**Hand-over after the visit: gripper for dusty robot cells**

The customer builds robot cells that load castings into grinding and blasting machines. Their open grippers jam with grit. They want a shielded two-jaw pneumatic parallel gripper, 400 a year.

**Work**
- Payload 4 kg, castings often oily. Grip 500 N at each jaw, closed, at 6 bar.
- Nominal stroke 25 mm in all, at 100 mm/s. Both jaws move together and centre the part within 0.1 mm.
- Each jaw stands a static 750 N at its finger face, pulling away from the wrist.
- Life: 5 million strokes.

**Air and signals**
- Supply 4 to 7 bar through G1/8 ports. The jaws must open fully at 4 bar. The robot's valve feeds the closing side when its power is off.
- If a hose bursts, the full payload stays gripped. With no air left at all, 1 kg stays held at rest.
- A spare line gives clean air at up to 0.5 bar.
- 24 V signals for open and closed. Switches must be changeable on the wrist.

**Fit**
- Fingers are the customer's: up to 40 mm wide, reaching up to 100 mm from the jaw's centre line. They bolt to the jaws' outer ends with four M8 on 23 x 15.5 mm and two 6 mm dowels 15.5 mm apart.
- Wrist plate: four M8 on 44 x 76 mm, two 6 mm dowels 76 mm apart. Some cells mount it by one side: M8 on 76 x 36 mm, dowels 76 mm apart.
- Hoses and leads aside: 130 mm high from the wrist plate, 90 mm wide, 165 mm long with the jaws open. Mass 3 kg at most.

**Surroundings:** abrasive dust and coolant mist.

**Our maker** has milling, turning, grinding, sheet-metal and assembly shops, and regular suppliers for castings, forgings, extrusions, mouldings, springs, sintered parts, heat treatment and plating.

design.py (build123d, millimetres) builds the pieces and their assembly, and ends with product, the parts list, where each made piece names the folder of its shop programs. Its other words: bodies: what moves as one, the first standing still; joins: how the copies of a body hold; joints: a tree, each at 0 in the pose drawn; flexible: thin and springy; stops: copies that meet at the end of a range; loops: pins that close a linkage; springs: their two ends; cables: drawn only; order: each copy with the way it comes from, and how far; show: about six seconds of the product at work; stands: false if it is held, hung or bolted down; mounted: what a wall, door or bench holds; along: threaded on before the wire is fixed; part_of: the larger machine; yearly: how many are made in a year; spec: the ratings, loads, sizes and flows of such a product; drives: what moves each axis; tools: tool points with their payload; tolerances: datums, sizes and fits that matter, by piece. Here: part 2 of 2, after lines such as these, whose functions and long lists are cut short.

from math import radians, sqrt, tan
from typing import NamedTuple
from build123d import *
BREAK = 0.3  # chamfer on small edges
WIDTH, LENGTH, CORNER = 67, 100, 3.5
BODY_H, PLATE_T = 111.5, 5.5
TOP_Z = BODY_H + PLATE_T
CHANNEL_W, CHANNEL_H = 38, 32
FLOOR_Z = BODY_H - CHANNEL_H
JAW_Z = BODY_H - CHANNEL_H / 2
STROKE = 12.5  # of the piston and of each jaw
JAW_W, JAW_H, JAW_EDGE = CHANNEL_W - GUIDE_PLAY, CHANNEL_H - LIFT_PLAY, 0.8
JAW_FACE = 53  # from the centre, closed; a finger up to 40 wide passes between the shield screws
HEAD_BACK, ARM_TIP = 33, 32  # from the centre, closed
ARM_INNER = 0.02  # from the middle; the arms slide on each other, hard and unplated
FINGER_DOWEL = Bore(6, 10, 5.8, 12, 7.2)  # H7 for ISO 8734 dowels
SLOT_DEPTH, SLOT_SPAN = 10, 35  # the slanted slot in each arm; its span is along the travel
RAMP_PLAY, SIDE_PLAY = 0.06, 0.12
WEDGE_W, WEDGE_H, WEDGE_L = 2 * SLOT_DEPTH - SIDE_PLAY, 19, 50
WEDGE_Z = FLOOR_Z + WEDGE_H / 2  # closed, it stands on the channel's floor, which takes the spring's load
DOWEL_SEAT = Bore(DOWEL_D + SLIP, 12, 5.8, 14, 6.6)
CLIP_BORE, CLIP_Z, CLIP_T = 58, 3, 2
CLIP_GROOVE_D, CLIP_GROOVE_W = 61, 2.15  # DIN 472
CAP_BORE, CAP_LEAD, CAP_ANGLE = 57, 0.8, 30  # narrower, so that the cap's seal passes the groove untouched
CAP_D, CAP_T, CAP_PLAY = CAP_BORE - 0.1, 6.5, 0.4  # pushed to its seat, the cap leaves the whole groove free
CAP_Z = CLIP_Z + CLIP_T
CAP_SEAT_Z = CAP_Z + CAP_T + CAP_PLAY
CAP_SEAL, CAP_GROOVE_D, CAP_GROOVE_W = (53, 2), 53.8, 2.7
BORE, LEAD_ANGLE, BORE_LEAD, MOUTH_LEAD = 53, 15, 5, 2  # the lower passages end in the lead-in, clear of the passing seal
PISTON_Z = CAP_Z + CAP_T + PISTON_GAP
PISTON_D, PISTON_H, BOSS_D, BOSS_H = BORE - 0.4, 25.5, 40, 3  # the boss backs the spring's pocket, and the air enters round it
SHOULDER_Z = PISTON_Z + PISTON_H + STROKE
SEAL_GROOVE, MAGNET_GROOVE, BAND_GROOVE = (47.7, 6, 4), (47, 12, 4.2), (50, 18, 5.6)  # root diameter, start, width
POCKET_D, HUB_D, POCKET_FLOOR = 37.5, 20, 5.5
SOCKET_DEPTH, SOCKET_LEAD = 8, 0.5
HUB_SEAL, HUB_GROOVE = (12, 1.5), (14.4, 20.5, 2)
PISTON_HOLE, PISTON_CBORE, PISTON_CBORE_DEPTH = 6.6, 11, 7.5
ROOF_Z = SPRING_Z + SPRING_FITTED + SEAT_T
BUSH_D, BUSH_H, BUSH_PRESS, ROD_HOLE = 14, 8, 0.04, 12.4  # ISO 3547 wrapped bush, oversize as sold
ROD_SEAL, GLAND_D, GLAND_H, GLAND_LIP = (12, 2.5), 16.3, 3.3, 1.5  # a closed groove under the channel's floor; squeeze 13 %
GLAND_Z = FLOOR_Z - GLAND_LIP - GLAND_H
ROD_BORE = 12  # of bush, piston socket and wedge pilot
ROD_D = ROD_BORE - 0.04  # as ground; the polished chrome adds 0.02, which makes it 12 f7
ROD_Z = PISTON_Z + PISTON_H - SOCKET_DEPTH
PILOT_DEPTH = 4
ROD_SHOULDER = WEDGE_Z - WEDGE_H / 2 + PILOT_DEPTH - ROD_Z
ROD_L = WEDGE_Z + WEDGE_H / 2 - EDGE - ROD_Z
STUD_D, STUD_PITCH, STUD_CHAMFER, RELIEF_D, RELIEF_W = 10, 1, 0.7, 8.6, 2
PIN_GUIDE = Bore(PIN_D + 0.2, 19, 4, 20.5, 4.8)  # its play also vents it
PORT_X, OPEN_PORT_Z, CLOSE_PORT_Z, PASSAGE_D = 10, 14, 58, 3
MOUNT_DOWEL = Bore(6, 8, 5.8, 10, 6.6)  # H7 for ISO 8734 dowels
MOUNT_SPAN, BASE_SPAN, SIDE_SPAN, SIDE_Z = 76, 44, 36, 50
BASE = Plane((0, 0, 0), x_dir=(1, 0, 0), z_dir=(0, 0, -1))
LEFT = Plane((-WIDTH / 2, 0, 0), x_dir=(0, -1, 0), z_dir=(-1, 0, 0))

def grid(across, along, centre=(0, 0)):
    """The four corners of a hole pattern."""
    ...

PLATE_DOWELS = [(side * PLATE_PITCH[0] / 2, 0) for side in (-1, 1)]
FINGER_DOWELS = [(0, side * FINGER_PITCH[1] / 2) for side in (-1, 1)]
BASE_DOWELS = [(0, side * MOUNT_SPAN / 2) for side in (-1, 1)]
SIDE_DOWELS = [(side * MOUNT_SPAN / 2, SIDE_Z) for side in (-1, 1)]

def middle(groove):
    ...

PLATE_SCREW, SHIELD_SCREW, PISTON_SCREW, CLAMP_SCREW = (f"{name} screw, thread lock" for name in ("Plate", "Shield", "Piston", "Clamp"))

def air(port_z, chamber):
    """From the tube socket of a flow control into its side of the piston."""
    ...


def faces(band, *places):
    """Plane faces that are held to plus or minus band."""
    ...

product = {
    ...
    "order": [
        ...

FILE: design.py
        {"put": ["Sensor set screw-1", "Sensor set screw-2"], "from": [1, 0, 0], "travel": 12},
        {"put": ["Sensor plug-1", "Sensor plug-2"], "from": [0, 1, 0], "travel": 10},  # they come on the sensors' leads
        {"put": ["Lead clamp-1"], "from": [1, 0, 0], "travel": 10},  # first bent open and closed round both leads
        {"put": [f"{CLAMP_SCREW}-1"], "from": [1, 0, 0], "travel": 15},
        {"put": ["Label-1"], "from": [0, -1, 0], "travel": 5},
    ],
    "show": [
        {"move": {"piston": STROKE}, "seconds": 1.5},
        {"move": {"piston": 0}, "seconds": 1.5},
        {"move": {"piston": STROKE}, "seconds": 1},
        {"move": {"piston": 0}, "seconds": 1},
        {"move": {"piston": STROKE}, "seconds": 0.5},
        {"move": {"piston": 0}, "seconds": 0.5},
    ],
    # Sizes hold before coating; roughness holds on the finished piece, after the bore is honed and the rod polished.
    # Play at the limits, coated: ramps 0.02 to 0.06; a jaw across 0.01 to 0.1, both arms 0.04 to 0.15, upward 0.01 to 0.11; cap 0.2 or more.
    "tolerances": {
        "Cylinder body": {"general": "ISO 2768-mK", "datums": [[BORE / 2, BORE / 2, 0], [BORE / 2, 0, SHOULDER_Z - 5], [-WIDTH / 2, 0, SIDE_Z]], "features": [
            {"at": [BORE / 2, 0, SHOULDER_Z - 5], "size": "H7", "position": 0.02, "ra": 0.4},
            {"at": [BUSH_D / 2, 0, ROOF_Z + BUSH_H / 2], "size": "H7", "position": 0.02},
            {"at": [GLAND_D / 2, 0, GLAND_Z + GLAND_H / 2], "size": "H9", "position": 0.04, "ra": 0.8},
            {"at": [ROD_HOLE / 2, 0, FLOOR_Z - GLAND_LIP / 2], "size": "H9", "position": 0.1},
            {"at": [CAP_BORE / 2, 0, CAP_Z + CAP_T / 2], "size": "H8", "ra": 0.8},
            *[{"at": [x, y, BODY_H - DOWEL_SEAT.depth / 2], "size": "H6", "position": 0.02} for x, y in PLATE_DOWELS],
            *[{"at": list(face.from_local_coords((u, v, -MOUNT_DOWEL.depth / 2))), "size": "H7", "position": 0.02}
              for face, places in ((BASE, BASE_DOWELS), (LEFT, SIDE_DOWELS)) for u, v in places],
            *faces(0.016, (CHANNEL_W / 2, 0, JAW_Z), (-CHANNEL_W / 2, 0, JAW_Z), (0, LENGTH / 4, FLOOR_Z),
                   *[(x, LENGTH / 4, BODY_H) for x, _ in PLATE_DOWELS]),
            *faces(0.05, ((BORE + POCKET_D) / 4, 0, SHOULDER_Z), (0, (CLIP_BORE + CLIP_GROOVE_D) / 4, CLIP_Z), (0, CAP_BORE / 2 - BREAK, CAP_SEAT_Z))]},
        "Top plate": {"general": "ISO 2768-mK", "features": [
            *[{"at": [x, y, PLATE_T / 2], "size": "H5", "position": 0.02} for x, y in [*PLATE_DOWELS, (0, 0)]],
            *faces(0.005, (0, LENGTH / 4, 0))]},
        # The ramps are placed from the underside and the finger face, so that any two jaws stand alike within 0.03.
        "Jaw": {"general": "ISO 2768-mK", "datums": [[0, -HEAD_BACK - 5, -JAW_H / 2], [JAW_W / 2, 0, 0], [0, -JAW_FACE, 0]], "features": [
            *[{"at": [x, FINGER_DOWEL.depth / 2 - JAW_FACE, z], "size": "H7", "position": 0.02} for x, z in FINGER_DOWELS],
            *faces(0.005, *[(k * JAW_W / 2, -HEAD_BACK - 5, 0) for k in (-1, 1)], *[(0, -HEAD_BACK - 5, k * JAW_H / 2) for k in (-1, 1)]),
            *faces(0.005, *[(SLOT_DEPTH / 2, JAW_Z - WEDGE_Z + k * SLOT_SPAN / 2, 0) for k in (-1, 1)]),  # ramps
            *faces(0.005, (ARM_INNER, 5 - HEAD_BACK, 0), (ARM_INNER, ARM_TIP - 5, -JAW_H / 4)),  # the arm's inner face, on both sides of the slot
            *faces(0.01, (SLOT_DEPTH, JAW_Z - WEDGE_Z, 0)),
            *faces(0.1, (CHANNEL_W / 3, ARM_TIP, 0), (-CHANNEL_W / 4, -HEAD_BACK, 0))]},
        "Wedge": {"general": "ISO 2768-mK", "datums": [[0, -ROD_BORE / 2 - 1, -WEDGE_H / 2], [ROD_BORE / 2, 0, (PILOT_DEPTH - WEDGE_H) / 2], [WEDGE_W / 2, 0, 0]], "features": [
            {"at": [ROD_BORE / 2, 0, (PILOT_DEPTH - WEDGE_H) / 2], "size": "H7", "position": 0.02},
            *faces(0.005, *[(x, y, 0) for x, y in grid(SLOT_DEPTH, SLOT_SPAN - RAMP_PLAY)]),  # ramps
            *faces(0.01, (WEDGE_W / 2, 0, 0), (-WEDGE_W / 2, 0, 0)),
            *faces(0.05, (STUD_D / 2 + 2, 0, WEDGE_H / 2), ((ROD_BORE + STUD_D) / 4, 0, PILOT_DEPTH - WEDGE_H / 2))]},
        "Piston rod": {"general": "ISO 2768-mK", "features": [
            {"at": [ROD_D / 2, 0, ROOF_Z - ROD_Z], "size": "h6", "ra": 0.2},
            {"at": [PIN_GUIDE.d / 2, 0, ROD_L - PIN_GUIDE.depth / 2], "size": "H9", "position": 0.02},
            *faces(0.05, (STUD_D / 2, 0, ROD_SHOULDER))]},
        "Piston": {"general": "ISO 2768-mK", "features": [
            *[{"at": [groove[0] / 2, 0, middle(groove)], "size": "h8"} for groove in (SEAL_GROOVE, MAGNET_GROOVE, BAND_GROOVE)],
            {"at": [PISTON_D / 2, 0, SEAL_GROOVE[1] - 1], "size": "h9"},
            {"at": [ROD_BORE / 2, 0, HUB_GROOVE[1] - 1], "size": "H7", "position": 0.03},
            {"at": [HUB_GROOVE[0] / 2, 0, middle(HUB_GROOVE)], "size": "H9"},
            *faces(0.05, ((PISTON_D + POCKET_D) / 4, 0, PISTON_H), ((ROD_BORE + PISTON_HOLE) / 4, 0, PISTON_H - SOCKET_DEPTH))]},
        "Bore cap": {"general": "ISO 2768-mK", "features": [
            {"at": [CAP_GROOVE_D / 2, 0, CAP_T / 2], "size": "h9"},
            {"at": [CAP_D / 2, 0, 1], "size": "h8"},
            *faces(0.05, (BOSS_D / 2, 0, CAP_T))]},
    },
    "stands": False,
    "mounted": ["Cylinder body-1"],
    "part_of": "robot arm",
    "spec": {
        "size": [None, None, TOP_Z],
        "grams": 2850,
        "volts": 24,
        "flows": [air(OPEN_PORT_Z, [0, -(BORE + BOSS_D) / 4, PISTON_Z + BOSS_H / 2]), air(CLOSE_PORT_Z, [0, -HUB_D / 2, CLOSE_PORT_Z])],
        # At 6 bar, with the spring and greased ramps and guides, each jaw closes with 550 N at the end of its stroke and 630 N at the start, less seal drag; 500 N is the rating.
        "work": [{"drive": "piston", "by": "fluid", "out": "front jaw", "travel": STROKE, "newtons": 500, "rated": 1256}],
        "loads": [{"in": "Cylinder body-1", "bar": 7},
                  *[{"on": f"Jaw-{n}", "newtons": 750, "way": [0, 0, 1], "at": [0, k * JAW_FACE, JAW_Z]} for n, k in ((1, -1), (2, 1))]],
        "mates": [["Cylinder body-1", "G1/8"], ["Jaw-1", "M8"]],
    },
}
